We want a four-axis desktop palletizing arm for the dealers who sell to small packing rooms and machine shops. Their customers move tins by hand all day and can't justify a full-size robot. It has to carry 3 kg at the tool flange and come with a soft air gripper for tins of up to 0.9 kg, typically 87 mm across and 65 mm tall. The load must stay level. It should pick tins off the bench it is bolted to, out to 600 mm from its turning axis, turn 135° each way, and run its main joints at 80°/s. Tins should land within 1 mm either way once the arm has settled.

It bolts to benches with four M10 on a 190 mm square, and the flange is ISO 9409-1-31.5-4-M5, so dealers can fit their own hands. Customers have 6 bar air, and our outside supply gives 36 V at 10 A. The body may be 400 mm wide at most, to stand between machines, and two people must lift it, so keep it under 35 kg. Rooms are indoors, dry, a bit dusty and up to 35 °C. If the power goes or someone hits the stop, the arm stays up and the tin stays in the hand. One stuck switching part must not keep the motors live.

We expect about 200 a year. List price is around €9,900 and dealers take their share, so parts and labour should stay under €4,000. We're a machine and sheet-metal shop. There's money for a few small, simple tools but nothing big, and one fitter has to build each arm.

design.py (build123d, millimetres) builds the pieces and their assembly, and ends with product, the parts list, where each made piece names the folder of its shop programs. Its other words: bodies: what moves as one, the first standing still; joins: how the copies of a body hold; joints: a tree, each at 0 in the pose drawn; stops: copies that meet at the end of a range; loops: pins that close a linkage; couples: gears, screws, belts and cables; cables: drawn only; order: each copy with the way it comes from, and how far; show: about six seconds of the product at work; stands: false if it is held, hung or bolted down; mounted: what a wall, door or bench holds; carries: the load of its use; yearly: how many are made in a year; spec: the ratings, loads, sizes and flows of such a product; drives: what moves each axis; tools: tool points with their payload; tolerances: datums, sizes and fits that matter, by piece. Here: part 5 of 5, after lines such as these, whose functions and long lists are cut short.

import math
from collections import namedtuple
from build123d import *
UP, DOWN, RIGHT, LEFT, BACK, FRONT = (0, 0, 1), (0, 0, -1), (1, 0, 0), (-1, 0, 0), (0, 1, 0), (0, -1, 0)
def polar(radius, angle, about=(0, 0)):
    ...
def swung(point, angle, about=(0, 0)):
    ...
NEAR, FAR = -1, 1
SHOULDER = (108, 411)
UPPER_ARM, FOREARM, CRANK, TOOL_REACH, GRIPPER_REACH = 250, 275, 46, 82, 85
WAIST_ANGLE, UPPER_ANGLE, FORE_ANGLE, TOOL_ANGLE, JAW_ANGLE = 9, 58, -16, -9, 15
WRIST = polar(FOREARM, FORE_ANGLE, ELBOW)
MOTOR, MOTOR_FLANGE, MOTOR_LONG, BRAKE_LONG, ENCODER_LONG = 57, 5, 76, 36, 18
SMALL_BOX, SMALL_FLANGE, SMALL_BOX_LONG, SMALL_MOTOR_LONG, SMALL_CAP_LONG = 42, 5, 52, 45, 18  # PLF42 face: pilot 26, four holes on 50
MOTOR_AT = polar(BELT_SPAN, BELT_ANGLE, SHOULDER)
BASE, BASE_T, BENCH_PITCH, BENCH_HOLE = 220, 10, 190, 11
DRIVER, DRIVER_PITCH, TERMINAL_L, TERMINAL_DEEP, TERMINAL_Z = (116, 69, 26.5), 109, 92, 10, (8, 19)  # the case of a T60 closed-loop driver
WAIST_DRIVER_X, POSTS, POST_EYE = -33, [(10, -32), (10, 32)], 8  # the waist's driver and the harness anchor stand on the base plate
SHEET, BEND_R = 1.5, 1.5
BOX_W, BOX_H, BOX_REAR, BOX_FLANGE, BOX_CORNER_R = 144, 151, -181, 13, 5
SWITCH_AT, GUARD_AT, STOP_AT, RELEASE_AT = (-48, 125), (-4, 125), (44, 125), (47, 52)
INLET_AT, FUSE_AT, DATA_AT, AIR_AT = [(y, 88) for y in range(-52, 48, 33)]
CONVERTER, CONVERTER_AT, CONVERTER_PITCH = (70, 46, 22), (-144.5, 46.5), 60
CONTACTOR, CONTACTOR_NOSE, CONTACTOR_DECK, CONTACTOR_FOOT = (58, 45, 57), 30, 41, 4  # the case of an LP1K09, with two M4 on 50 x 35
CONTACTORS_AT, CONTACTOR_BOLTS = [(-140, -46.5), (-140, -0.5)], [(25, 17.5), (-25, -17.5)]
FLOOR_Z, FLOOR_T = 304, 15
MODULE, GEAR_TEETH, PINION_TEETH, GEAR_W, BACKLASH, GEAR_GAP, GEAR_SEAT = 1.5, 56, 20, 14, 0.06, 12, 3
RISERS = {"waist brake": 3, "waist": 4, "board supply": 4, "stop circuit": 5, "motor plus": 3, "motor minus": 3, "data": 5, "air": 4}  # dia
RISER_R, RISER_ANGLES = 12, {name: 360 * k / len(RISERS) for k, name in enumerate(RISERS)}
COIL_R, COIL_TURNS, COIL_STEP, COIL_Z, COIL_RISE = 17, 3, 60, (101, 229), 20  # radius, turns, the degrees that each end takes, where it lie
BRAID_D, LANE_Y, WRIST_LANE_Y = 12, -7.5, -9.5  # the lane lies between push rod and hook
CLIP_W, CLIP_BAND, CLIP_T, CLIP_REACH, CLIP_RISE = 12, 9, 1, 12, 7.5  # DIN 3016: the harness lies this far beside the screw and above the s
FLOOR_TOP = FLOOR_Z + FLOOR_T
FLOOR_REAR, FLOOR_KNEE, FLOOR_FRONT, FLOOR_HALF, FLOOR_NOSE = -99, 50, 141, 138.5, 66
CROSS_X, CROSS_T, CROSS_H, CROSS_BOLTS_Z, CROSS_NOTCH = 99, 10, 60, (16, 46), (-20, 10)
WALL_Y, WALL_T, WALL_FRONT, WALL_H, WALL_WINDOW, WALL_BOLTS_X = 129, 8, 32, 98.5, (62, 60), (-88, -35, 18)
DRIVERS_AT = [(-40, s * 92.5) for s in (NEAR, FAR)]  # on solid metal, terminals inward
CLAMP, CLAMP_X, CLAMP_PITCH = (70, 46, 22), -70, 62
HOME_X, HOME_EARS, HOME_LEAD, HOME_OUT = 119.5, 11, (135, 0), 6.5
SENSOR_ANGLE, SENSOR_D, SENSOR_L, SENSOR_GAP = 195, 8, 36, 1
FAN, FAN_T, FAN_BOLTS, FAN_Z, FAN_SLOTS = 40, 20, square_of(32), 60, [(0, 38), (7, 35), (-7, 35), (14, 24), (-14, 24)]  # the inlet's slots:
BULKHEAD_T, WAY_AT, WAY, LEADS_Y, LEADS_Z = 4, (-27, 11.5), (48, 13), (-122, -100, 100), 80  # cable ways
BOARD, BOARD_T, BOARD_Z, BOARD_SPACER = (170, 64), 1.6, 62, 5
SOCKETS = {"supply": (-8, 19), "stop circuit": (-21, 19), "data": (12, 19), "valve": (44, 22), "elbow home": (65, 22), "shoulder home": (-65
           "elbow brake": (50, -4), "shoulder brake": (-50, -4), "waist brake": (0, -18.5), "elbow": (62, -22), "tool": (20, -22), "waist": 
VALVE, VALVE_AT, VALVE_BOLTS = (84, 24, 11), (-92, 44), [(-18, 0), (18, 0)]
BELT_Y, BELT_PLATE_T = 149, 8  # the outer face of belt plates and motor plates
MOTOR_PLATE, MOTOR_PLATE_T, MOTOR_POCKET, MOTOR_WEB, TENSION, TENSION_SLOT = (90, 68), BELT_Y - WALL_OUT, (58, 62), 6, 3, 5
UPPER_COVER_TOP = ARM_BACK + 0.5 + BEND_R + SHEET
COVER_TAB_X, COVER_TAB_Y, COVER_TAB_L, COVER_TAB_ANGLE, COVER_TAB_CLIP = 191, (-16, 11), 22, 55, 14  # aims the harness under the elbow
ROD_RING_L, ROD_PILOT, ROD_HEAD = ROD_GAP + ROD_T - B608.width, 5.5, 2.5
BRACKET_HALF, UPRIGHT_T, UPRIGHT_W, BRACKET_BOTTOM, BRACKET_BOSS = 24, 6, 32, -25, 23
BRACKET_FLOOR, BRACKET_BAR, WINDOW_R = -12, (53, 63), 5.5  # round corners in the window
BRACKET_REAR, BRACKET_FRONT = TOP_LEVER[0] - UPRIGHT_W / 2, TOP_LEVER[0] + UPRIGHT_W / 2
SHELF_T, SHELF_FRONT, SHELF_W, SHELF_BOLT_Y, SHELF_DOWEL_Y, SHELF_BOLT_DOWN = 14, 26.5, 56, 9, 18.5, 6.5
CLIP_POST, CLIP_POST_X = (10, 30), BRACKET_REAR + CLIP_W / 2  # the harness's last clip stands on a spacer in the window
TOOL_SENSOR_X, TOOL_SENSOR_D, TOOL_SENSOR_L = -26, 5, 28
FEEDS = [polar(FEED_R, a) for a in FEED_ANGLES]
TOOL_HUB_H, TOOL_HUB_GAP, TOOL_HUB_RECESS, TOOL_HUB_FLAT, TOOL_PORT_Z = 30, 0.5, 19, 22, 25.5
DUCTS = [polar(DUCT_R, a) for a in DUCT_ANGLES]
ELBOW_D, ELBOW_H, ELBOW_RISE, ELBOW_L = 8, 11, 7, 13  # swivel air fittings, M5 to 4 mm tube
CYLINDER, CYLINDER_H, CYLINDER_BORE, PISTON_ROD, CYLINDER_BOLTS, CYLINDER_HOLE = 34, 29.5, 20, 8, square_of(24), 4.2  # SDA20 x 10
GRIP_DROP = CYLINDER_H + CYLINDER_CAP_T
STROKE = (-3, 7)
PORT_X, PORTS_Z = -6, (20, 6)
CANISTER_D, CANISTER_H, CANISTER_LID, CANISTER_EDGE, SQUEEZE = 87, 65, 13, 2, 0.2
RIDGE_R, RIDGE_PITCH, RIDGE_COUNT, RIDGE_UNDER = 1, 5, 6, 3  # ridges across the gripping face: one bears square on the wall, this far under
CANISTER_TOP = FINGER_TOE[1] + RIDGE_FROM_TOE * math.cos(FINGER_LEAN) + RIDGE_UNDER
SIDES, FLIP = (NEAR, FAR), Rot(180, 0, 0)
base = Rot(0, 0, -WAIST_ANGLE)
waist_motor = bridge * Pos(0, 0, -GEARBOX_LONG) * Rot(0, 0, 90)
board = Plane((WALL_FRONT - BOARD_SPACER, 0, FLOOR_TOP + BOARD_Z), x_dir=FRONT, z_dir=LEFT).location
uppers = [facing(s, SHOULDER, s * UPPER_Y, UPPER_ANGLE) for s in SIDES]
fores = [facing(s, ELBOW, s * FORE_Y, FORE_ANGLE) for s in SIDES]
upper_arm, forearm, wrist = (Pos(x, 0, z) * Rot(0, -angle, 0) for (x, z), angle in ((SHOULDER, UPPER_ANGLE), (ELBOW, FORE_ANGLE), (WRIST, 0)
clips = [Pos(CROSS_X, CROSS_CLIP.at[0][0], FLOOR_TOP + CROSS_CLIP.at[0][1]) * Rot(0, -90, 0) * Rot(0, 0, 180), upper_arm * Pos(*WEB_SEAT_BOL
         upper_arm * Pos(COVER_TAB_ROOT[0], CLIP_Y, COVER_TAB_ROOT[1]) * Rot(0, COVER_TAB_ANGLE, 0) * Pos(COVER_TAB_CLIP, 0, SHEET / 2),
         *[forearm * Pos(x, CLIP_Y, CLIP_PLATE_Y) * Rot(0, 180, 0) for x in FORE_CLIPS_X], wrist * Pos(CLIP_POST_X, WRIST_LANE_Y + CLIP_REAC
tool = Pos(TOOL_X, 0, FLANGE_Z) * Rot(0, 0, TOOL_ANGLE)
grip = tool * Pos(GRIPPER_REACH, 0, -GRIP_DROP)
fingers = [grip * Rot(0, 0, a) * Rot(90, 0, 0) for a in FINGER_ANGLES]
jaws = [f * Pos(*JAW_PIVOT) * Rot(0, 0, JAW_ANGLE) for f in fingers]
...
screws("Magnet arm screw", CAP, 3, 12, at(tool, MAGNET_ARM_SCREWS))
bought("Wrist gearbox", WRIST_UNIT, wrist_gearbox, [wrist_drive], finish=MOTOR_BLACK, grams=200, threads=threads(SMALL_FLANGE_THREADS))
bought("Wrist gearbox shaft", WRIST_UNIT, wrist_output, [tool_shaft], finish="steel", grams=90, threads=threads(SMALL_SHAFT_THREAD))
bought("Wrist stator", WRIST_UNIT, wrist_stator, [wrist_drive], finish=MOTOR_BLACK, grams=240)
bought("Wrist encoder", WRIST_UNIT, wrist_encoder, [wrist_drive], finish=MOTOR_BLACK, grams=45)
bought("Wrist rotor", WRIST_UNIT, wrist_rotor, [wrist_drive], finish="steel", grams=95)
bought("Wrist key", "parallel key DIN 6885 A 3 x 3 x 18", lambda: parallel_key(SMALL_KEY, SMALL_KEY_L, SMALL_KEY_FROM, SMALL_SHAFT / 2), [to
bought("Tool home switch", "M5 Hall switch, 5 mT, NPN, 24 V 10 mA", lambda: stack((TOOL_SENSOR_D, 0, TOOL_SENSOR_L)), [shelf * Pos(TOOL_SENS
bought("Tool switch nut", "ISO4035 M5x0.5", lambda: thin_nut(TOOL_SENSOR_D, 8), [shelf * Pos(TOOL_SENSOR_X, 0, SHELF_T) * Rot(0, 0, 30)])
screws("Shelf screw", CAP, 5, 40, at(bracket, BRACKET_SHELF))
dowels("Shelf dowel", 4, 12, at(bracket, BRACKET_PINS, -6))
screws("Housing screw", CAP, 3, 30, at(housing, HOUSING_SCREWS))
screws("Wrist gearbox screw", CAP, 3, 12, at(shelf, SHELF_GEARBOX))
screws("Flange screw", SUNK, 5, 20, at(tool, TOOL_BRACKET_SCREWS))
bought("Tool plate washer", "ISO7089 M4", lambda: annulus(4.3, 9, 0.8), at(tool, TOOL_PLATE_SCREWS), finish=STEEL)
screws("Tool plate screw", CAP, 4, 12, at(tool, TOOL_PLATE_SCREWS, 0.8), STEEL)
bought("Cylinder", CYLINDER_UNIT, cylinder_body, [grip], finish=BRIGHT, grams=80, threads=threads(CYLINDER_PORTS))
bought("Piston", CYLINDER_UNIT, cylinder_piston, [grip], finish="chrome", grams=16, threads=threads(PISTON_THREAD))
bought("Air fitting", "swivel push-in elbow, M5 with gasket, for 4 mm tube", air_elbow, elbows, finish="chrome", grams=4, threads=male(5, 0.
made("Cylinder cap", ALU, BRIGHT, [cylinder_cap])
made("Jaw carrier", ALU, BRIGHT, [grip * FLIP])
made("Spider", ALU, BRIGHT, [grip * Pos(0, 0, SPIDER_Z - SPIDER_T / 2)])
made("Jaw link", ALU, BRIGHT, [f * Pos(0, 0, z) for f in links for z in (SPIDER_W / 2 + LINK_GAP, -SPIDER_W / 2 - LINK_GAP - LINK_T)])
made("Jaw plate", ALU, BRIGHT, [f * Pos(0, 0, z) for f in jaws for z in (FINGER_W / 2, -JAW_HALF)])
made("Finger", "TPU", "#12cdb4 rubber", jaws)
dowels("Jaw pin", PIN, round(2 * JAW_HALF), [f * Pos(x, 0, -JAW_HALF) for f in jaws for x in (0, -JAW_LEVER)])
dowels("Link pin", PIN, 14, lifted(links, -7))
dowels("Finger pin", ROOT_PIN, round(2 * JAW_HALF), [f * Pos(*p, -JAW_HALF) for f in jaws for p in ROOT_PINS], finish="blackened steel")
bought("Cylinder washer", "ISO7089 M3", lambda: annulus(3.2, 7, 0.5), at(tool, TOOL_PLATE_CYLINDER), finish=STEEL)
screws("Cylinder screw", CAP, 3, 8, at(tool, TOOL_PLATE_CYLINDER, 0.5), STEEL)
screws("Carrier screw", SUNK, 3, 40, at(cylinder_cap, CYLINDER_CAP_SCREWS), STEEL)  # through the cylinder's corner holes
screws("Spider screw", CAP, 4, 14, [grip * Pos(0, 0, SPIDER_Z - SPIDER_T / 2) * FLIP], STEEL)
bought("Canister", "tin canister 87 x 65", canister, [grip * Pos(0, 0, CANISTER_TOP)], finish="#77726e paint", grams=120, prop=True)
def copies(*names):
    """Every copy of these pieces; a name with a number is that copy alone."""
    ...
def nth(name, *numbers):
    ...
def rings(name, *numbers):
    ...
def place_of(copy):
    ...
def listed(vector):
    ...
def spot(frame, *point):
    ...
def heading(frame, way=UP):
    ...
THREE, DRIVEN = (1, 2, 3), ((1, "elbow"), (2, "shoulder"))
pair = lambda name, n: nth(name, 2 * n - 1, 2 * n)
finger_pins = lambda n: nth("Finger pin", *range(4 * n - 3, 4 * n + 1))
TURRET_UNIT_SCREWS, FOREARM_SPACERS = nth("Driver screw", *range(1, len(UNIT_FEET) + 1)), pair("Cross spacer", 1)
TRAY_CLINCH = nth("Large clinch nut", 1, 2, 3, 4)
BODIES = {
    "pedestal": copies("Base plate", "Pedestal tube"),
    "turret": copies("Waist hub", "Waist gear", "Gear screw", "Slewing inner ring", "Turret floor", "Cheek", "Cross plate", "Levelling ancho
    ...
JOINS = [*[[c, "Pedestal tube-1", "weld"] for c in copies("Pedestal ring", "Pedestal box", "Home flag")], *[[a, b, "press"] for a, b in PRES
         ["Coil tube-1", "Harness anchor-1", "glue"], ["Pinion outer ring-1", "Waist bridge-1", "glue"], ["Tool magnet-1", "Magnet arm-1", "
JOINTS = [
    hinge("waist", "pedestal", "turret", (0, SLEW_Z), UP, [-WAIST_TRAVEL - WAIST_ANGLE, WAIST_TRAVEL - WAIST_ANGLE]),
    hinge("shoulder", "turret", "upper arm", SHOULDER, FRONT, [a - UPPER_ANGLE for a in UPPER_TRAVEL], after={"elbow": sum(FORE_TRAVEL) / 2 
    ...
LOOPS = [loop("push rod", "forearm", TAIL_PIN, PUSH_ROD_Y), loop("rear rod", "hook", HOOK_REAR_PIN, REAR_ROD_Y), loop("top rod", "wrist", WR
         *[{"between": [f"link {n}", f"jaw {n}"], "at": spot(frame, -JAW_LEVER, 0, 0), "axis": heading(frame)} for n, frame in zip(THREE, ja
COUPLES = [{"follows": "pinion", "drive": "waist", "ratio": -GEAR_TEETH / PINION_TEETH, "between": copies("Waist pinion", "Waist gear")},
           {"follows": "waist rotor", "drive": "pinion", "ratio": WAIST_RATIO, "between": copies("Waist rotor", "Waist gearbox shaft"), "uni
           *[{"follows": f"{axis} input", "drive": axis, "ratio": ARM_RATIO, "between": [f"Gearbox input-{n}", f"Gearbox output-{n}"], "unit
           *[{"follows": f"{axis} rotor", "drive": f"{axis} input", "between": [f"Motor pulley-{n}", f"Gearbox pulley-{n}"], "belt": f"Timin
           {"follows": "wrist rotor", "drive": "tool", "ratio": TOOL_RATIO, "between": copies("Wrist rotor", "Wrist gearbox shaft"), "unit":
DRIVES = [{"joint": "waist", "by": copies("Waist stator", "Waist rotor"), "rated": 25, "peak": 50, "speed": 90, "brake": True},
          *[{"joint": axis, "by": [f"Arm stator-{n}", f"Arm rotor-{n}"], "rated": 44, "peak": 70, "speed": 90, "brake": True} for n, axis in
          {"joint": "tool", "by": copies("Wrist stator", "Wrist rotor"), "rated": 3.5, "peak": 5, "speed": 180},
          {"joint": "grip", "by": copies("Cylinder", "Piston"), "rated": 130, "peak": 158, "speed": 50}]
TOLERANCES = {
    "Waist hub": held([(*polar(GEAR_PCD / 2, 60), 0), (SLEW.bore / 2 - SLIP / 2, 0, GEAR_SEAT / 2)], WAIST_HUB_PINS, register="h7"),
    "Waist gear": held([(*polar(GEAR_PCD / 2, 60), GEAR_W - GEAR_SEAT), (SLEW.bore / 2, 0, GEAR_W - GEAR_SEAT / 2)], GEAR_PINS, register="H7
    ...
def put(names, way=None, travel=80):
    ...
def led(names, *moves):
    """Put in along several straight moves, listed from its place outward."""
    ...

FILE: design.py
def fit(*names, way=UP, travel=45):
    """Screws, pins and rings in turn, each along its own axis."""
    steps = []
    for name in names:
        ways = {}
        for copy in copies(*([name] if isinstance(name, str) else name)):
            ways.setdefault(tuple(heading(place_of(copy), way)), []).append(copy)
        steps += [step for along, lot in ways.items() for step in put(lot, along, travel)]
    return steps


def group(name, *steps):
    return [{"group": name, "steps": sum(steps, [])}]


def rod_group(name, n, rod, pinned_eyes):
    """A rod with its bearings, and with the pins and rings that a screw will draw home from behind each plate."""
    return group(name, put(rod), fit(rings("Rod", 2 * n - 1), rings("Rod", 2 * n), nth("Rod pin", *pinned_eyes)), fit(nth("Rod ring", *pinned_eyes), way=DOWN))


def gearbox_group(n):
    parts = [f"Gearbox {part}-{n}" for part in ("body", "adapter", "output", "input")]
    return group(f"gearbox {n}", put(parts), fit(f"Shaft spacer-{n}"), fit(f"Gearbox key-{n + 1}", way=RIGHT))


def notch_screws():
    """The gearboxes' flange screws drop sideways into their corner notches."""
    aside = lambda copy: Vector(place_of(copy).position.X - SHOULDER[0], 0, place_of(copy).position.Z - SHOULDER[1])
    return [step for copy in copies("Gearbox screw") for step in led(copy, Vector(heading(place_of(copy))) * 17, aside(copy))]


def sems(washers, bolts):
    return [step for washer, bolt in zip(washers, bolts) for step in group(bolt, put(bolt), fit(washer, way=DOWN)) + put(f"@{bolt}", heading(place_of(bolt)), 45)]


def belt_drive(n, hand):
    out, share = (0, SIDES[n - 1], 0), lambda name, count: nth(name, *range(count * (n - 1) + 1, count * n + 1))
    return (put(f"{hand} belt plate", out) + fit(share("Belt plate screw", 3), f"Belt plate sunk screw-{n}")
            + group(f"motor {n}", put(f"{hand} motor plate"), put([f"Arm {part}-{n}" for part in ("stator", "rotor", "brake", "encoder")], (0, -out[1], 0)), fit(share("Motor screw", 4)))
            + put(f"@motor {n}", out, 180) + sems(share("Motor plate washer", 3), share("Motor plate screw", 3))
            + put([f"Gearbox pulley-{n}", f"Motor pulley-{n}"], out) + fit(nth("Pulley set screw", n, n + 2, n + 4, n + 6), travel=30)
            + [{"put": [f"Timing belt-{n}"], "in_place": "wound"}]  # an endless belt, slipped over the plain pulley before the motor is drawn back
            + put(f"{hand} belt guard", out) + fit(share("Guard screw", 5)))


def jaw_group(n):
    along = heading(jaws[n - 1])
    return group(f"jaw {n}", put(f"Jaw plate-{2 * n}"), put(finger_pins(n), along), put(f"Finger-{n}", along), put(f"Jaw plate-{2 * n - 1}", along))


REAR, ARM_BACKWARD, FORE_UPWARD = heading(base, LEFT), heading(uppers[0], BACK), heading(fores[0], BACK)
ORDER = sum([
    put("Pedestal tube"), put("Pedestal ring-1", DOWN), put("Pedestal ring-2", UP), put("Home flag", UP), put("Pedestal box", REAR), fit("Clinch nut", travel=10), fit("Ring dowel"),
    group("pinion", put("Waist pinion"), fit(rings("Pinion", 1))),
    group("gearmotor", put(["Waist gearbox", "Waist gearbox shaft", "Waist stator", "Waist brake", "Waist encoder", "Waist rotor"]), fit("Gearbox key-1", way=RIGHT),
          put("@pinion", UP), fit("Pinion set screw", "Pinion lock screw")),
    group("waist drive", put("Waist bridge"), put("@gearmotor", DOWN), fit("Waist gearbox screw", travel=60), fit("Bridge dowel", "Mesh eccentric")),
    group("waist", put("Waist deck"), fit(pair("Stop pin", 1), "Waist buffer"), put(rings("Slewing", 1), UP), fit("Slewing ring screw"), put("@waist drive", DOWN), fit("Bridge screw", travel=70),
          fit("Waist hub", travel=60), led("Waist gear", (0, 0, -GEAR_SEAT - 0.5), Vector(REAR) * 60), fit("Gear dowel", "Gear screw")),
    put("@waist", UP, 300), fit("Deck screw"),
    group("base", put("Base plate"), put("Stepper driver-3", UP), fit(pair("Driver screw", 4), pair("Cross spacer", 2), "Post screw", "Harness anchor", "Harness anchor screw", "Harness insert-2", "Coil tube")),
    put("@base", DOWN, 250), fit("Base screw"),
    group("turret", put("Turret floor"), fit("Cheek dowel", "Stop pin-3"), put("Cheek", UP), put("Cross plate", UP, 140), put("Levelling anchor", UP), put("Side wall", UP),
          fit("Cheek screw", "Cross plate screw", "Anchor screw", "Wall screw", "Harness clip-1", "Clip screw-1", "Waist home switch", "Home switch screw", "Arm home switch", "Switch nut")),
    put("@turret", UP), fit("Floor screw", "Harness insert-1"), put([*pair("Stepper driver", 1), "Regeneration clamp"], UP, 120), fit(TURRET_UNIT_SCREWS),
    group("controls", put("Bulkhead"), fit("Grommet", "Slot grommet", "Board spacer", "Controller board", "Board screw", "Air valve", "Valve screw")), put("@controls", UP, 200), fit("Bulkhead screw"),
    group("near side", put("Near upper plate"), fit(rings("Spherical", 3), way=DOWN), fit(rings("Idler", 1), "Idler cap", "Idler screw"), put("Crank", BACK)),
    group("drive hub", put("Drive hub"), fit("Hub dowel")),
    group("web", put("Web"), fit("Web dowel")), group("upper cover", put("Upper arm cover"), fit("Large clinch nut-5", travel=10)),
    group("upper arm", put("Far upper plate"), fit(rings("Spherical", 4), way=DOWN), put("@drive hub", FRONT), fit("Hub screw"), put("@web", FRONT), put("@near side", FRONT), fit("Web screw"),
          put("@upper cover", ARM_BACKWARD), fit(nth("Harness clip", 2, 3), "Web seat screw", "Clip screw-2", "Upper cover screw")),
    put("@upper arm", heading(uppers[0], RIGHT), 150),
    gearbox_group(2), put("@gearbox 2", BACK), led("End cap-3", (0, -10, 0), (120, 0, 0)), led("Hub end screw", (0, -20, 0), (120, 0, 0)),
    gearbox_group(1), put("@gearbox 1", FRONT), notch_screws(), fit("Crank set screw"),
    group("far side", put("Far forearm plate"), fit(rings("Pivot", 2), way=DOWN)), group("hook", put("Hook"), fit(rings("Hook", 2), rings("Hook", 1), way=DOWN)),
    group("forearm", put("Near forearm plate"), fit(rings("Pivot", 1), way=DOWN), put("Long spacer", BACK), put("@hook", BACK), put("Short spacer", BACK), put(FOREARM_SPACERS, BACK), put("Clip plate", BACK),
          put("@far side", BACK), fit("Spacer screw", nth("Harness clip", 4, 5), pair("Clip screw", 2)), put("Forearm cover", FORE_UPWARD), fit("Forearm cover screw")),
    put("@forearm", UP, 120), put("Elbow shaft", FRONT, 120), fit(pair("Pivot cap", 1), pair("Cap screw", 1)),
    group("push rod", put("Long rod-1"), fit(rings("Spherical", 1), rings("Spherical", 2), way=DOWN), fit("Push pin")), led("@push rod", (0, ROD_PILOT + 1, 0), (0, 0, 300)),
    led("Push cap-1", (0, -2, 0), (-60, 0, 60)), fit("Push cap-2", "Short pin screw"),
    rod_group("rear rod", 1, "Long rod-2", (1, 2)), put("@rear rod", BACK, 150), fit(pair("Pin cap", 1), pair("Long pin screw", 1)),
    group("spindle", put("Spindle housing"), fit("Spindle seal-3", "Spindle seal-2", "Spindle seal-1", rings("Spindle", 1), way=DOWN), fit(pair("Air plug", 1))),
    group("tool hub", put("Tool hub"), fit(nth("Air plug", 3, 4, 5), pair("Air fitting", 2)), fit("Magnet arm", way=LEFT), fit("Magnet arm screw", "Tool magnet")),
    group("wrist drive", put(["Wrist gearbox", "Wrist gearbox shaft", "Wrist stator", "Wrist encoder", "Wrist rotor"]), fit("Wrist key", way=RIGHT)),
    group("bracket", put("Wrist bracket"), put("Pivot spacer", FRONT), fit("Shelf dowel"), put("Clip post", RIGHT), put("Harness clip-6", RIGHT), fit("Clip post screw", travel=100)),
    group("wrist", put("Wrist shelf"), fit("Tool home switch", "Tool switch nut", pair("Air fitting", 1), "Feed seal"), put("@wrist drive", UP), fit("Wrist gearbox screw"), put("@spindle", DOWN),
          fit("Housing screw"), put("@tool hub", DOWN), fit("Pin cap-4", "Spindle screw", travel=70), put("@bracket", LEFT), fit("Shelf screw", travel=70)),
    put("@wrist", RIGHT), put("Wrist shaft", FRONT, 100), fit(pair("Pivot cap", 2), pair("Cap screw", 2)),
    rod_group("top rod", 2, "Top rod-1", (3,)), led("@top rod", (0, -ROD_PILOT - 1, 0), (0, 0, 100)), fit("Pin cap-3", "Long pin screw-3"),
    put("Far rod spacer", BACK), put("Near rod spacer", FRONT), put("Rod shaft", FRONT), fit(pair("End cap", 1), pair("Cap screw", 3)),
    put("Turret skirt", RIGHT, 200), fit("Skirt screw"), belt_drive(1, "Near"), belt_drive(2, "Far"),
    *[jaw_group(n) for n in THREE],
    group("spider", put("Spider"), *[fit(f"Jaw link-{2 * n - 1}") + fit(f"Jaw link-{2 * n}", way=DOWN) + fit(f"Link pin-{n}") for n in THREE]),
    group("hand", put(["Cylinder", "Piston"]), fit(pair("Air fitting", 3), "Jaw carrier", "Cylinder cap", "Carrier screw"), put("@spider", DOWN), fit("Spider screw"),
          *[put(f"@jaw {n}", DOWN) + fit(pair("Jaw pin", n)) for n in THREE],
          put("Tool plate", UP), sems(copies("Cylinder washer"), copies("Cylinder screw")), led("Tool bracket", (0, 0, -1), Vector(heading(tool, LEFT)) * 80),
          sems(copies("Tool plate washer"), copies("Tool plate screw")), fit("Flange dowel")),
    put("@hand", DOWN), fit("Flange screw"),
    group("lid", put("Turret lid"), fit("Fan", "Fan filter", "Fan screw", "Fan nut")), led("@lid", (-150, 0, 0)), fit("Lid screw"),
    group("panel", put("Connector panel"), fit(TRAY_CLINCH, travel=10),
          fit("Converter", "Contactor", "Tray screw", "Contactor screw", "Power inlet", "Fuse holder", "Main switch", "Stop button", "Brake release button", "Guard socket", "Data socket", "Air inlet", "Large panel nut", "Small panel nut")),
    put("@panel", REAR, 120), fit("Panel screw"), put("Canister", DOWN),
], [])

# ---------------------------------------------------------------- Cables and air tubes
def bends(radius, *corners):
    """The stations (body, point, way) of a line through (body, point) corners, each rounded to this radius."""
    points = [Vector(point) for _, point in corners]
    ways = [(b - a).normalized() for a, b in zip(points, points[1:])]
    stations = [(corners[0][0], points[0], ways[0])]
    for (body, _), point, before, after in zip(corners[1:], points[1:], ways, ways[1:]):
        back = radius * math.tan(math.radians(before.get_angle(after)) / 2)
        stations += [(body, point - before * back, before), (body, point + after * back, after)][: 1 + (back > 0.5)]
    return stations + [(corners[-1][0], points[-1], ways[-1])]


def cable(d, finish, stations):
    return {"d": d, "finish": finish, "through": [[body, listed(point), listed(way)] for body, point, way in stations]}


def run(d, finish, *corners):
    """A cable from terminal to terminal, bent to three diameters."""
    return cable(d, finish, bends(CABLE_BEND * d, *corners))


def via(d, finish, before, stations, after):
    """The same, with a stretch of given stations between its corners."""
    return cable(d, finish, bends(CABLE_BEND * d, *before, stations[0][:2])[:-1] + stations + bends(CABLE_BEND * d, stations[-1][:2], *after)[1:])


def carried(body, frame):
    return lambda *points: [(body, spot(frame, *point)) for point in points]


in_pedestal, in_turret, in_upper_arm, in_wrist, in_hand = (carried(*link) for link in (("pedestal", base), ("turret", Pos()), ("upper arm", upper_arm), ("wrist", wrist), ("hand", tool)))
CABLE_BEND, GAP_X, INTO_WRIST_PLUG = 3.1, BRACKET_FRONT + 4.5, BRACKET_FLOOR + SMALL_BOX_LONG + 6
RED_WIRE, BLUE_WIRE, SHEATH, AIR_TUBE = "#c0281e rubber", "#1e3fa0 rubber", "black rubber", "#2b2b2e plastic"
WAY_Z, LEAD_Z, TERMINAL_TOP = FLOOR_TOP + WAY_AT[1], FLOOR_TOP + LEADS_Z, FLOOR_TOP + TERMINAL_Z[1]
TERMINAL_Y, TERMINAL_MID = DRIVERS_AT[1][1] - DRIVER[1] / 2 - TERMINAL_DEEP / 2, FLOOR_TOP + sum(TERMINAL_Z) / 2
CLAMP_FRONT, CLAMP_SIDE = CLAMP_X + CLAMP[1] / 2, CLAMP_PITCH / 2 - 4.5
PLUG_X, CONVERTER_TOP = MOTOR_AT[0] + MOTOR / 2 + 1, BASE_T + SHEET + CONVERTER[2]
VALVE_X, VALVE_Z = WALL_FRONT + BULKHEAD_T + VALVE[2] / 2, FLOOR_TOP + VALVE_AT[1]


def behind(place, depth, x, across=0.0):
    """From the tags of a panel fitting, straight into the box."""
    return in_pedestal(*[(at_x, place[0] + across, BASE_T + place[1]) for at_x in (BOX_REAR - SHEET + depth, x)])


def down_to(x, y, top, z):
    return in_pedestal((x, y, z), (x, y, top))


def to_contactor(n, end, across, z):
    """Down to a terminal on its front (1) or rear (-1) deck."""
    return down_to(*swung((end * (CONTACTOR[0] + CONTACTOR_NOSE) / 4, across), 0, CONTACTORS_AT[n - 1]), BASE_T + SHEET + CONTACTOR_DECK, z)


def to_waist_driver(y, z):
    return down_to(WAIST_DRIVER_X - DRIVER[1] / 2 - TERMINAL_DEEP / 2, y, BASE_T + TERMINAL_Z[1], z)


def waist_plug(behind_flange, *offs):
    return [("pedestal", spot(waist_motor, MOTOR / 2 + 1 + off, 0, -behind_flange)) for off in (0, *offs)]


def riser(name, finish, before, z0, z1, after):
    """Turns up at z0, through the anchor, round the coil and through the insert of the hollow waist, and turns off at z1."""
    start, (low, high), sweep = RISER_ANGLES[name], COIL_Z, 360 * COIL_TURNS
    hole, climb = polar(RISER_R, start), (high - low) / math.radians(sweep)
    coil = [("pedestal", spot(base, *polar(COIL_R, start + a), low + climb * math.radians(a)), heading(base, Vector(*polar(COIL_R, start + a + 90), climb).normalized())) for a in range(COIL_STEP, sweep, COIL_STEP)]
    stations = [("pedestal", spot(base, *hole, low - COIL_RISE), UP), *coil, ("turret", spot(base, *hole, high + COIL_RISE), UP)]
    return via(RISERS[name], finish, before + in_pedestal((*hole, z0)), stations, [("turret", spot(base, *hole, z1)), *after])


def socket(name, off=20):
    return [("turret", spot(board, *SOCKETS[name], BOARD_T + z)) for z in (off, 0)]


def terminal(x, y, z):
    return in_turret((x, y, z), (x, y, TERMINAL_TOP))


def clipped(body, n, way=1):
    return [(body, spot(clips[n], way * s * CLIP_W / 2, -CLIP_REACH, CLIP_RISE), heading(clips[n], (way, 0, 0))) for s in (-1, 1)]


def bow(body, frame, x, z, angle):
    """A station of a free loop."""
    ahead, up = polar(1, angle)
    return [(body, spot(frame, x, LANE_Y, z), heading(frame, (ahead, 0, up)))]


# The harness is clipped on both sides of each joint, and hangs free between: 225 long behind the shoulder, 152 under the elbow and 125 over the wrist.
# Through the whole travel the first bends to R49 at least and the others to R21, which is 4 diameters of the thickest line; they touch nothing.
BRAID_R, BRAID_FROM, BRAID_BORE = 20, (70, 337), BRAID_D - 1
ON_CROSS_PLATE, ON_COVER, ON_TAB = clipped("turret", 0, -1), clipped("upper arm", 1), clipped("upper arm", 2)
OVER_TAB = COVER_TAB_X + (CLIP_RISE + SHEET / 2) * math.tan(math.radians(COVER_TAB_ANGLE / 2)), LANE_Y, UPPER_COVER_TOP + CLIP_RISE
BRAID = [*bends(BRAID_R, *in_turret(*[(x, LANE_Y, BRAID_FROM[1]) for x in (BRAID_FROM[0], CROSS_X - CLIP_RISE)]), ON_CROSS_PLATE[0][:2])[:-1], *ON_CROSS_PLATE,
         *bow("turret", Pos(), 91, 452, 80), *bow("upper arm", upper_arm, 103, 37, -16), *bends(BRAID_R, ON_COVER[0][:2], *in_upper_arm(OVER_TAB), ON_TAB[0][:2])[:-1], *ON_TAB,
         *bow("upper arm", upper_arm, 241, -18.5, -22), *bow("forearm", forearm, 46, 7, 6), *clipped("forearm", 3, -1), *clipped("forearm", 4, -1),
         *bow("forearm", forearm, 227, -24, 12), *bow("wrist", wrist, -16, 7, 43), *clipped("wrist", 5)]


def in_braid(d, finish, angle, before, x0, x1, after):
    """A line that lies at this angle round the sleeve's inside. It turns in at x0 in the turret, and out at x1 in the wrist."""
    aside, up = polar((BRAID_BORE - d) / 2, angle)
    stations = [(body, Vector(point) + Vector(BACK) * aside + Vector(way).cross(Vector(BACK)) * up, way) for body, point, way in BRAID[:-1]]
    into, out = in_turret((x0, LANE_Y + aside, BRAID_FROM[1] + up)), in_wrist((x1, WRIST_LANE_Y + aside, BRACKET_FLOOR + CLIP_POST[1] + CLIP_RISE + up))
    return via(d, finish, before + into, stations, out + after)


def arm_drive_cables(s, axis):
    plug_y = lambda behind_flange: s * (BELT_Y - MOTOR_WEB - behind_flange)
    from_plug = lambda y, x: in_turret((PLUG_X, y, MOTOR_AT[1]), (x, y, MOTOR_AT[1]))
    driver_y, nose = s * TERMINAL_Y, s * (SENSOR_NOSES[s > 0] + SENSOR_L)
    return [run(4, SHEATH, *in_turret(*[(CLAMP_X - 10, s * y, TERMINAL_MID) for y in (CLAMP_SIDE, TERMINAL_Y - TERMINAL_DEEP / 2)])),
            run(5, SHEATH, *from_plug(plug_y(MOTOR_LONG - 9), -5), *terminal(-5, driver_y, 354)),
            run(4, SHEATH, *from_plug(plug_y(MOTOR_LONG + BRAKE_LONG + 9), -7), *terminal(-13, driver_y, 352)),
            run(3, SHEATH, *from_plug(plug_y(MOTOR_LONG + 18), 0)[:1], *socket(f"{axis} brake")[1:]),
            run(4, SHEATH, *terminal(3, driver_y, FLOOR_TOP + BOARD_Z + SOCKETS[axis][1])[::-1], *socket(axis)[1:]),
            run(3, SHEATH, *in_turret((SENSOR_AT[0], nose, SENSOR_AT[1]), (SENSOR_AT[0], s * LEADS_Y[2], LEAD_Z), (4, s * LEADS_Y[2], LEAD_Z)), *socket(f"{axis} home"))]


def fitting(n, body, off=0):
    return [(body, spot(elbows[n], ELBOW_L + off, 0, ELBOW_RISE))]


def from_valve(across, z, y):
    return in_turret((VALVE_X, VALVE_AT[0] + across, VALVE_Z + VALVE[1] / 2), (VALVE_X, VALVE_AT[0] + across, z), (VALVE_X, y, z))


def to_shelf(port, level):
    """Between bracket and gearbox, and down to the shelf's far edge."""
    return in_wrist((GAP_X, BRACKET_HALF, level), (TOOL_REACH + FEEDS[port][0], SHELF_W / 2 + ELBOW_RISE, level)) + fitting(port, "wrist")


def air_to_cylinder(port, z, *beside):
    """From the tool hub along the far side of the tool bracket; both ends turn together."""
    return run(4, AIR_TUBE, *fitting(port + 2, "hand"), *in_hand((DUCTS[port][0], TOOL_HUB_FLAT + ELBOW_RISE, z), *beside), *fitting(port + 4, "hand", 7), *fitting(port + 4, "hand"))


# 36 V, 10 A: outside supply, inlet and fuse; through both contactors in series to the waist's driver and to the clamp, whose terminals feed the other three (8 A at most in all). The returns meet at the converter.
# The clamp burns what the motors give back, up to 50 W, and holds the rail at 42 V, 8 under the drivers' limit. The main switch carries only the converter's 0.9 A: with it off, both contactors drop.
# 24 V, 3 A: from the converter to the board (5 V logic, four home switches, both valve coils, fan, brakes) and to the stop circuit.
# Stop circuit, two channels: stop button, guard socket (the stop button at the work place and the guard's switch), one contactor's coil (0.13 A), and back through the board's permit output.
# Each contactor holds itself until its channel opens. Only the reset button closes it again, and that stands outside the guard, on the other four poles of the guard socket.
# The brakes' 24 V goes from the board through a contact of each contactor and back, and the board has an output for each of the three (0.2 A). So a stop cuts all four drives and closes all three brakes;
# on a driver's alarm the board does the same, by closing the brakes and taking its permit away.
# The board reads the two opening contacts in series, and gives no permit after a stop in which one has not dropped.
# The release key bridges the brakes' contacts with its own two in series, and the board reads the point between them: if that is live in running, one has stuck, and the board stops the arm.
# Only when the key is turned after both contactors have dropped does the board open the waist's brake and pulse the other two, so that the arm can be eased by hand.
# Drivers: 1 elbow, 2 shoulder, 3 waist (4 A each), each with a supply pair, a motor cable, an encoder cable and a step, direction and alarm cable to the board; the tool motor (2 A) has its driver built in.
# The board also switches both valve coils, reads the home switches, and talks RS-485 through the data socket. With 12 m3/h through its filter, the fan takes the turret's 45 W away with 11 K of rise; the drivers lie on solid metal.
# Air, 0.6 MPa: inlet, valve, two tubes to the wrist shelf, through housing and tool hub, and two tubes to the cylinder.
CABLES = [
    run(2.5, RED_WIRE, *behind(INLET_AT, 14, -144, 3), *behind(FUSE_AT, 28, -144, -3)[::-1]),
    run(2.5, RED_WIRE, *behind(FUSE_AT, 28, -132, 3), *to_contactor(1, 1, 6, 80)),
    run(2.5, RED_WIRE, *behind(SWITCH_AT, 17.1, -118, -2), *to_contactor(1, 1, -3.5, 100)[1:]),
    run(2.5, RED_WIRE, *behind(SWITCH_AT, 17.1, -155, 2), *in_pedestal((-162, -20, 116)), *down_to(-165, 30, CONVERTER_TOP, 116)),
    run(2.5, BLUE_WIRE, *behind(INLET_AT, 14, -154, -3), *in_pedestal((-152, -50, 76)), *down_to(-152, 28, CONVERTER_TOP, 76)),
    run(5, SHEATH, *to_contactor(1, -1, 12, 69)[::-1], *to_contactor(2, -1, 2, 69)),
    run(4, SHEATH, *behind(STOP_AT, 30, -126, 4), *down_to(-124, 60, CONVERTER_TOP, 100)),
    run(3, SHEATH, *behind(STOP_AT, 30, -141, -4), *behind(GUARD_AT, 12, -141, 3.5)[::-1]),
    run(3, SHEATH, *behind(GUARD_AT, 12, -150, -3.5), *in_pedestal((-150, -37, 108)), *to_contactor(1, -1, 4, 88)),
    run(3, SHEATH, *behind(GUARD_AT, 12, -146), *in_pedestal((-146, -2, 104)), *to_contactor(2, -1, 12, 84)),
    run(4, SHEATH, *behind(RELEASE_AT, 35, -134), *in_pedestal((-134, 30, 84)), *to_contactor(2, 1, -6, 84)),
    run(2.5, RED_WIRE, *to_contactor(2, 1, -16, 66)[::-1], *to_waist_driver(-22, 42)),
    run(2.5, BLUE_WIRE, *down_to(-122, 27, CONVERTER_TOP, 42)[::-1], *in_pedestal((-96, 25, 42)), *to_waist_driver(-16, 42)),
    riser("motor plus", RED_WIRE, to_contactor(2, 1, 0, 63)[::-1], 56, 336.5, in_turret((CLAMP_FRONT, 2, 336.5))),
    riser("motor minus", BLUE_WIRE, down_to(-129, 27, CONVERTER_TOP, 49)[::-1] + in_pedestal((-96, 23, 49), (-60, -8.5, 49)), 49, 336.5, in_turret((CLAMP_FRONT, -7, 336.5))),
    riser("board supply", SHEATH, down_to(-122, 34, CONVERTER_TOP, 55)[::-1] + in_pedestal((-100, 29, 55), (-30, 28, 55)), 55, 400, socket("supply")[1:]),
    riser("stop circuit", SHEATH, to_contactor(2, 1, 7, 74)[::-1], 54, 400, socket("stop circuit", 12)),
    riser("data", SHEATH, behind(DATA_AT, 12, -110) + in_pedestal((-70, -10, 90), (-30, -30, 54)), 54, 400, socket("data")[1:]),
    riser("air", AIR_TUBE, behind(AIR_AT, 16, -140) + in_pedestal((-105, 26, 84), (-70, -4, 74), (-36, -22, 42)), 42, WAY_Z,
          in_turret((WALL_FRONT - 8, -12, WAY_Z), (WALL_FRONT + 13, -12, WAY_Z), (VALVE_X, -12, VALVE_Z), (VALVE_X, VALVE_AT[0] + VALVE[0] / 2, VALVE_Z))),
    riser("waist", SHEATH, to_waist_driver(20, 43)[::-1] + in_pedestal((-20, 20, 43)), 43, 338, in_turret((8, 20, FLOOR_TOP + BOARD_Z + SOCKETS["waist"][1])) + socket("waist")[1:]),
    riser("waist brake", SHEATH, waist_plug(MOTOR_LONG + 18, 11) + in_pedestal((26, 36, 58), (22, 10, 56)), 56, FLOOR_TOP + BOARD_Z + SOCKETS["waist brake"][1], socket("waist brake")[1:]),
    run(5, SHEATH, *waist_plug(MOTOR_LONG - 9, 26), *to_waist_driver(42, 55)),
    run(4, SHEATH, *waist_plug(MOTOR_LONG + BRAKE_LONG + 9, 16), *in_pedestal((10, 45, 42)), *to_waist_driver(32, 42)),
    *arm_drive_cables(NEAR, "elbow"), *arm_drive_cables(FAR, "shoulder"),
    run(3, SHEATH, *in_turret((FLOOR_REAR + FAN_T / 2, FAN / 2, 390), (FLOOR_REAR + FAN_T / 2, 41, 390), (-80, 41, 410), (6, 41, 410)), *socket("fan")),
    run(3, SHEATH, *socket("valve", 28)[::-1], *in_turret((-4, LEADS_Y[0], LEAD_Z), (WALL_FRONT + 11, LEADS_Y[0], LEAD_Z), (WALL_FRONT + 11, LEADS_Y[0], VALVE_Z + VALVE[1] / 2 - 2))),
    run(3, SHEATH, *in_turret((HOME_X + HOME_OUT, 0, FLOOR_Z - 14), (HOME_LEAD[0] + 0.5, 0, FLOOR_Z - 14), (HOME_LEAD[0] + 0.5, 0, FLOOR_TOP + 6), (CROSS_X + 20, CROSS_NOTCH[0], FLOOR_TOP + 6), (CROSS_X - 10, CROSS_NOTCH[0], FLOOR_TOP + 6),
                              (55, -38, WAY_Z - 3), (2, -38, WAY_Z - 3)), *socket("waist home", 22)),
    cable(BRAID_D, "#1c1c1e plastic", BRAID),
    in_braid(5, SHEATH, 160, in_turret((CLAMP_FRONT, -24, WAY_Z + 2), (45, -24, WAY_Z + 2)), 61, 39.5, in_wrist((47.5, -9, INTO_WRIST_PLUG), (TOOL_REACH - 24, -9, INTO_WRIST_PLUG))),
    in_braid(4, SHEATH, 73, socket("tool", 15)[::-1] + in_turret((10, -18.5, WAY_Z + 2), (43, -18.5, WAY_Z + 2)), 59, 39.5, in_wrist((48, -3, INTO_WRIST_PLUG), (TOOL_REACH - 24, -3, INTO_WRIST_PLUG))),
    in_braid(3, SHEATH, -124, socket("tool home", 22)[::-1] + in_turret((2, -30, WAY_Z - 3), (46, -30, WAY_Z - 3)), 64, 35,
             in_wrist((42, -4, 12), (TOOL_REACH + TOOL_SENSOR_X, 0, 12), (TOOL_REACH + TOOL_SENSOR_X, 0, BRACKET_FLOOR - SHELF_T + TOOL_SENSOR_L))),
    in_braid(4, AIR_TUBE, 3, from_valve(-8, 393, 1) + in_turret((VALVE_X, 1, BRAID_FROM[1])), 62, GAP_X, to_shelf(0, 26)),
    in_braid(4, AIR_TUBE, -67, from_valve(8, 388, -6), VALVE_X, 38, in_wrist((GAP_X, -8, 20)) + to_shelf(1, 20)),
    air_to_cylinder(0, PORTS_Z[0] - GRIP_DROP), air_to_cylinder(1, -19, (42, CYLINDER / 2 + ELBOW_RISE, -19)),
]

BENCH_ANGLE = 22
BENCH_DROP = spot(grip, 0, 0, CANISTER_TOP - CANISTER_H)[2] - 1
ON_BENCH = {"shoulder": BENCH_ANGLE - UPPER_ANGLE, "elbow": round(math.degrees(math.asin((WRIST[1] - BENCH_DROP - polar(UPPER_ARM, BENCH_ANGLE, SHOULDER)[1]) / FOREARM)) - FORE_ANGLE, 1)}

product = {
    "name": "Four-axis desktop palletizing arm, 3 kg, with a 0.9 kg soft gripper",
    "yearly": 200,
    "pieces": PIECES,
    "bodies": BODIES,
    "joins": JOINS,
    "joints": JOINTS,
    "stops": [{"joint": "grip", "at": end, "between": copies("Piston", "Cylinder")} for end in STROKE],
    "loops": LOOPS,
    "couples": COUPLES,
    "drives": DRIVES,
    "tools": [{"on": "Tool hub-1", "at": spot(tool, 0, 0, 0), "payload_kg": 3}],
    "cables": CABLES,
    # The arm's 3 kg hold at its flange and on the tool plate, where hands are changed. The soft hand is rated 0.9 kg, which is 3 N on each finger.
    "carries": [{"on": ["Tool plate-1"], "newtons": 30}],
    "tolerances": TOLERANCES,
    "order": ORDER,
    "show": [{"move": {**ON_BENCH, "waist": 25, "tool": 35}, "seconds": 1.2}, {"move": {"grip": STROKE[0]}, "seconds": 0.3}, {"move": {"grip": 0}, "seconds": 0.3},
             {"move": {"shoulder": 15, "elbow": 0}, "seconds": 1.0}, {"move": {"waist": -130, "tool": -100}, "seconds": 1.8}, {"move": ON_BENCH, "seconds": 1.0},
             {"move": {"grip": STROKE[0]}, "seconds": 0.3}],
    "stands": False,
    "mounted": ["Base plate-1"],
    "spec": {"grams": 25000, "volts": 36, "watts": 360, "mates": [["Base plate-1", f"holes {BENCH_PITCH}"], ["Tool hub-1", "PCD 31.5"]],
             "loads": [{"on": "Tool plate-1", "newtons": 30, "way": list(DOWN), "at": spot(tool, GRIPPER_REACH, 0, 0)}]
                      + [{"on": c, "newtons": 3, "way": list(DOWN), "at": spot(finger, CANISTER_D / 2, CANISTER_TOP - RIDGE_UNDER, 0)} for c, finger in zip(copies("Finger"), fingers)],
             "flows": [{"of": "air", "bar": 6, "in": spot(elbows[a], ELBOW_L - 1, 0, ELBOW_RISE), "out": spot(elbows[a + 2], ELBOW_L - 1, 0, ELBOW_RISE), "bore": 1.5} for a in (0, 1)]
                      + [{"of": "air", "bar": 6, "in": spot(elbow, ELBOW_L - 1, 0, ELBOW_RISE), "out": spot(grip, PORT_X, 4, z), "bore": 2} for elbow, z in zip(elbows[4:], PORTS_Z)]},
}
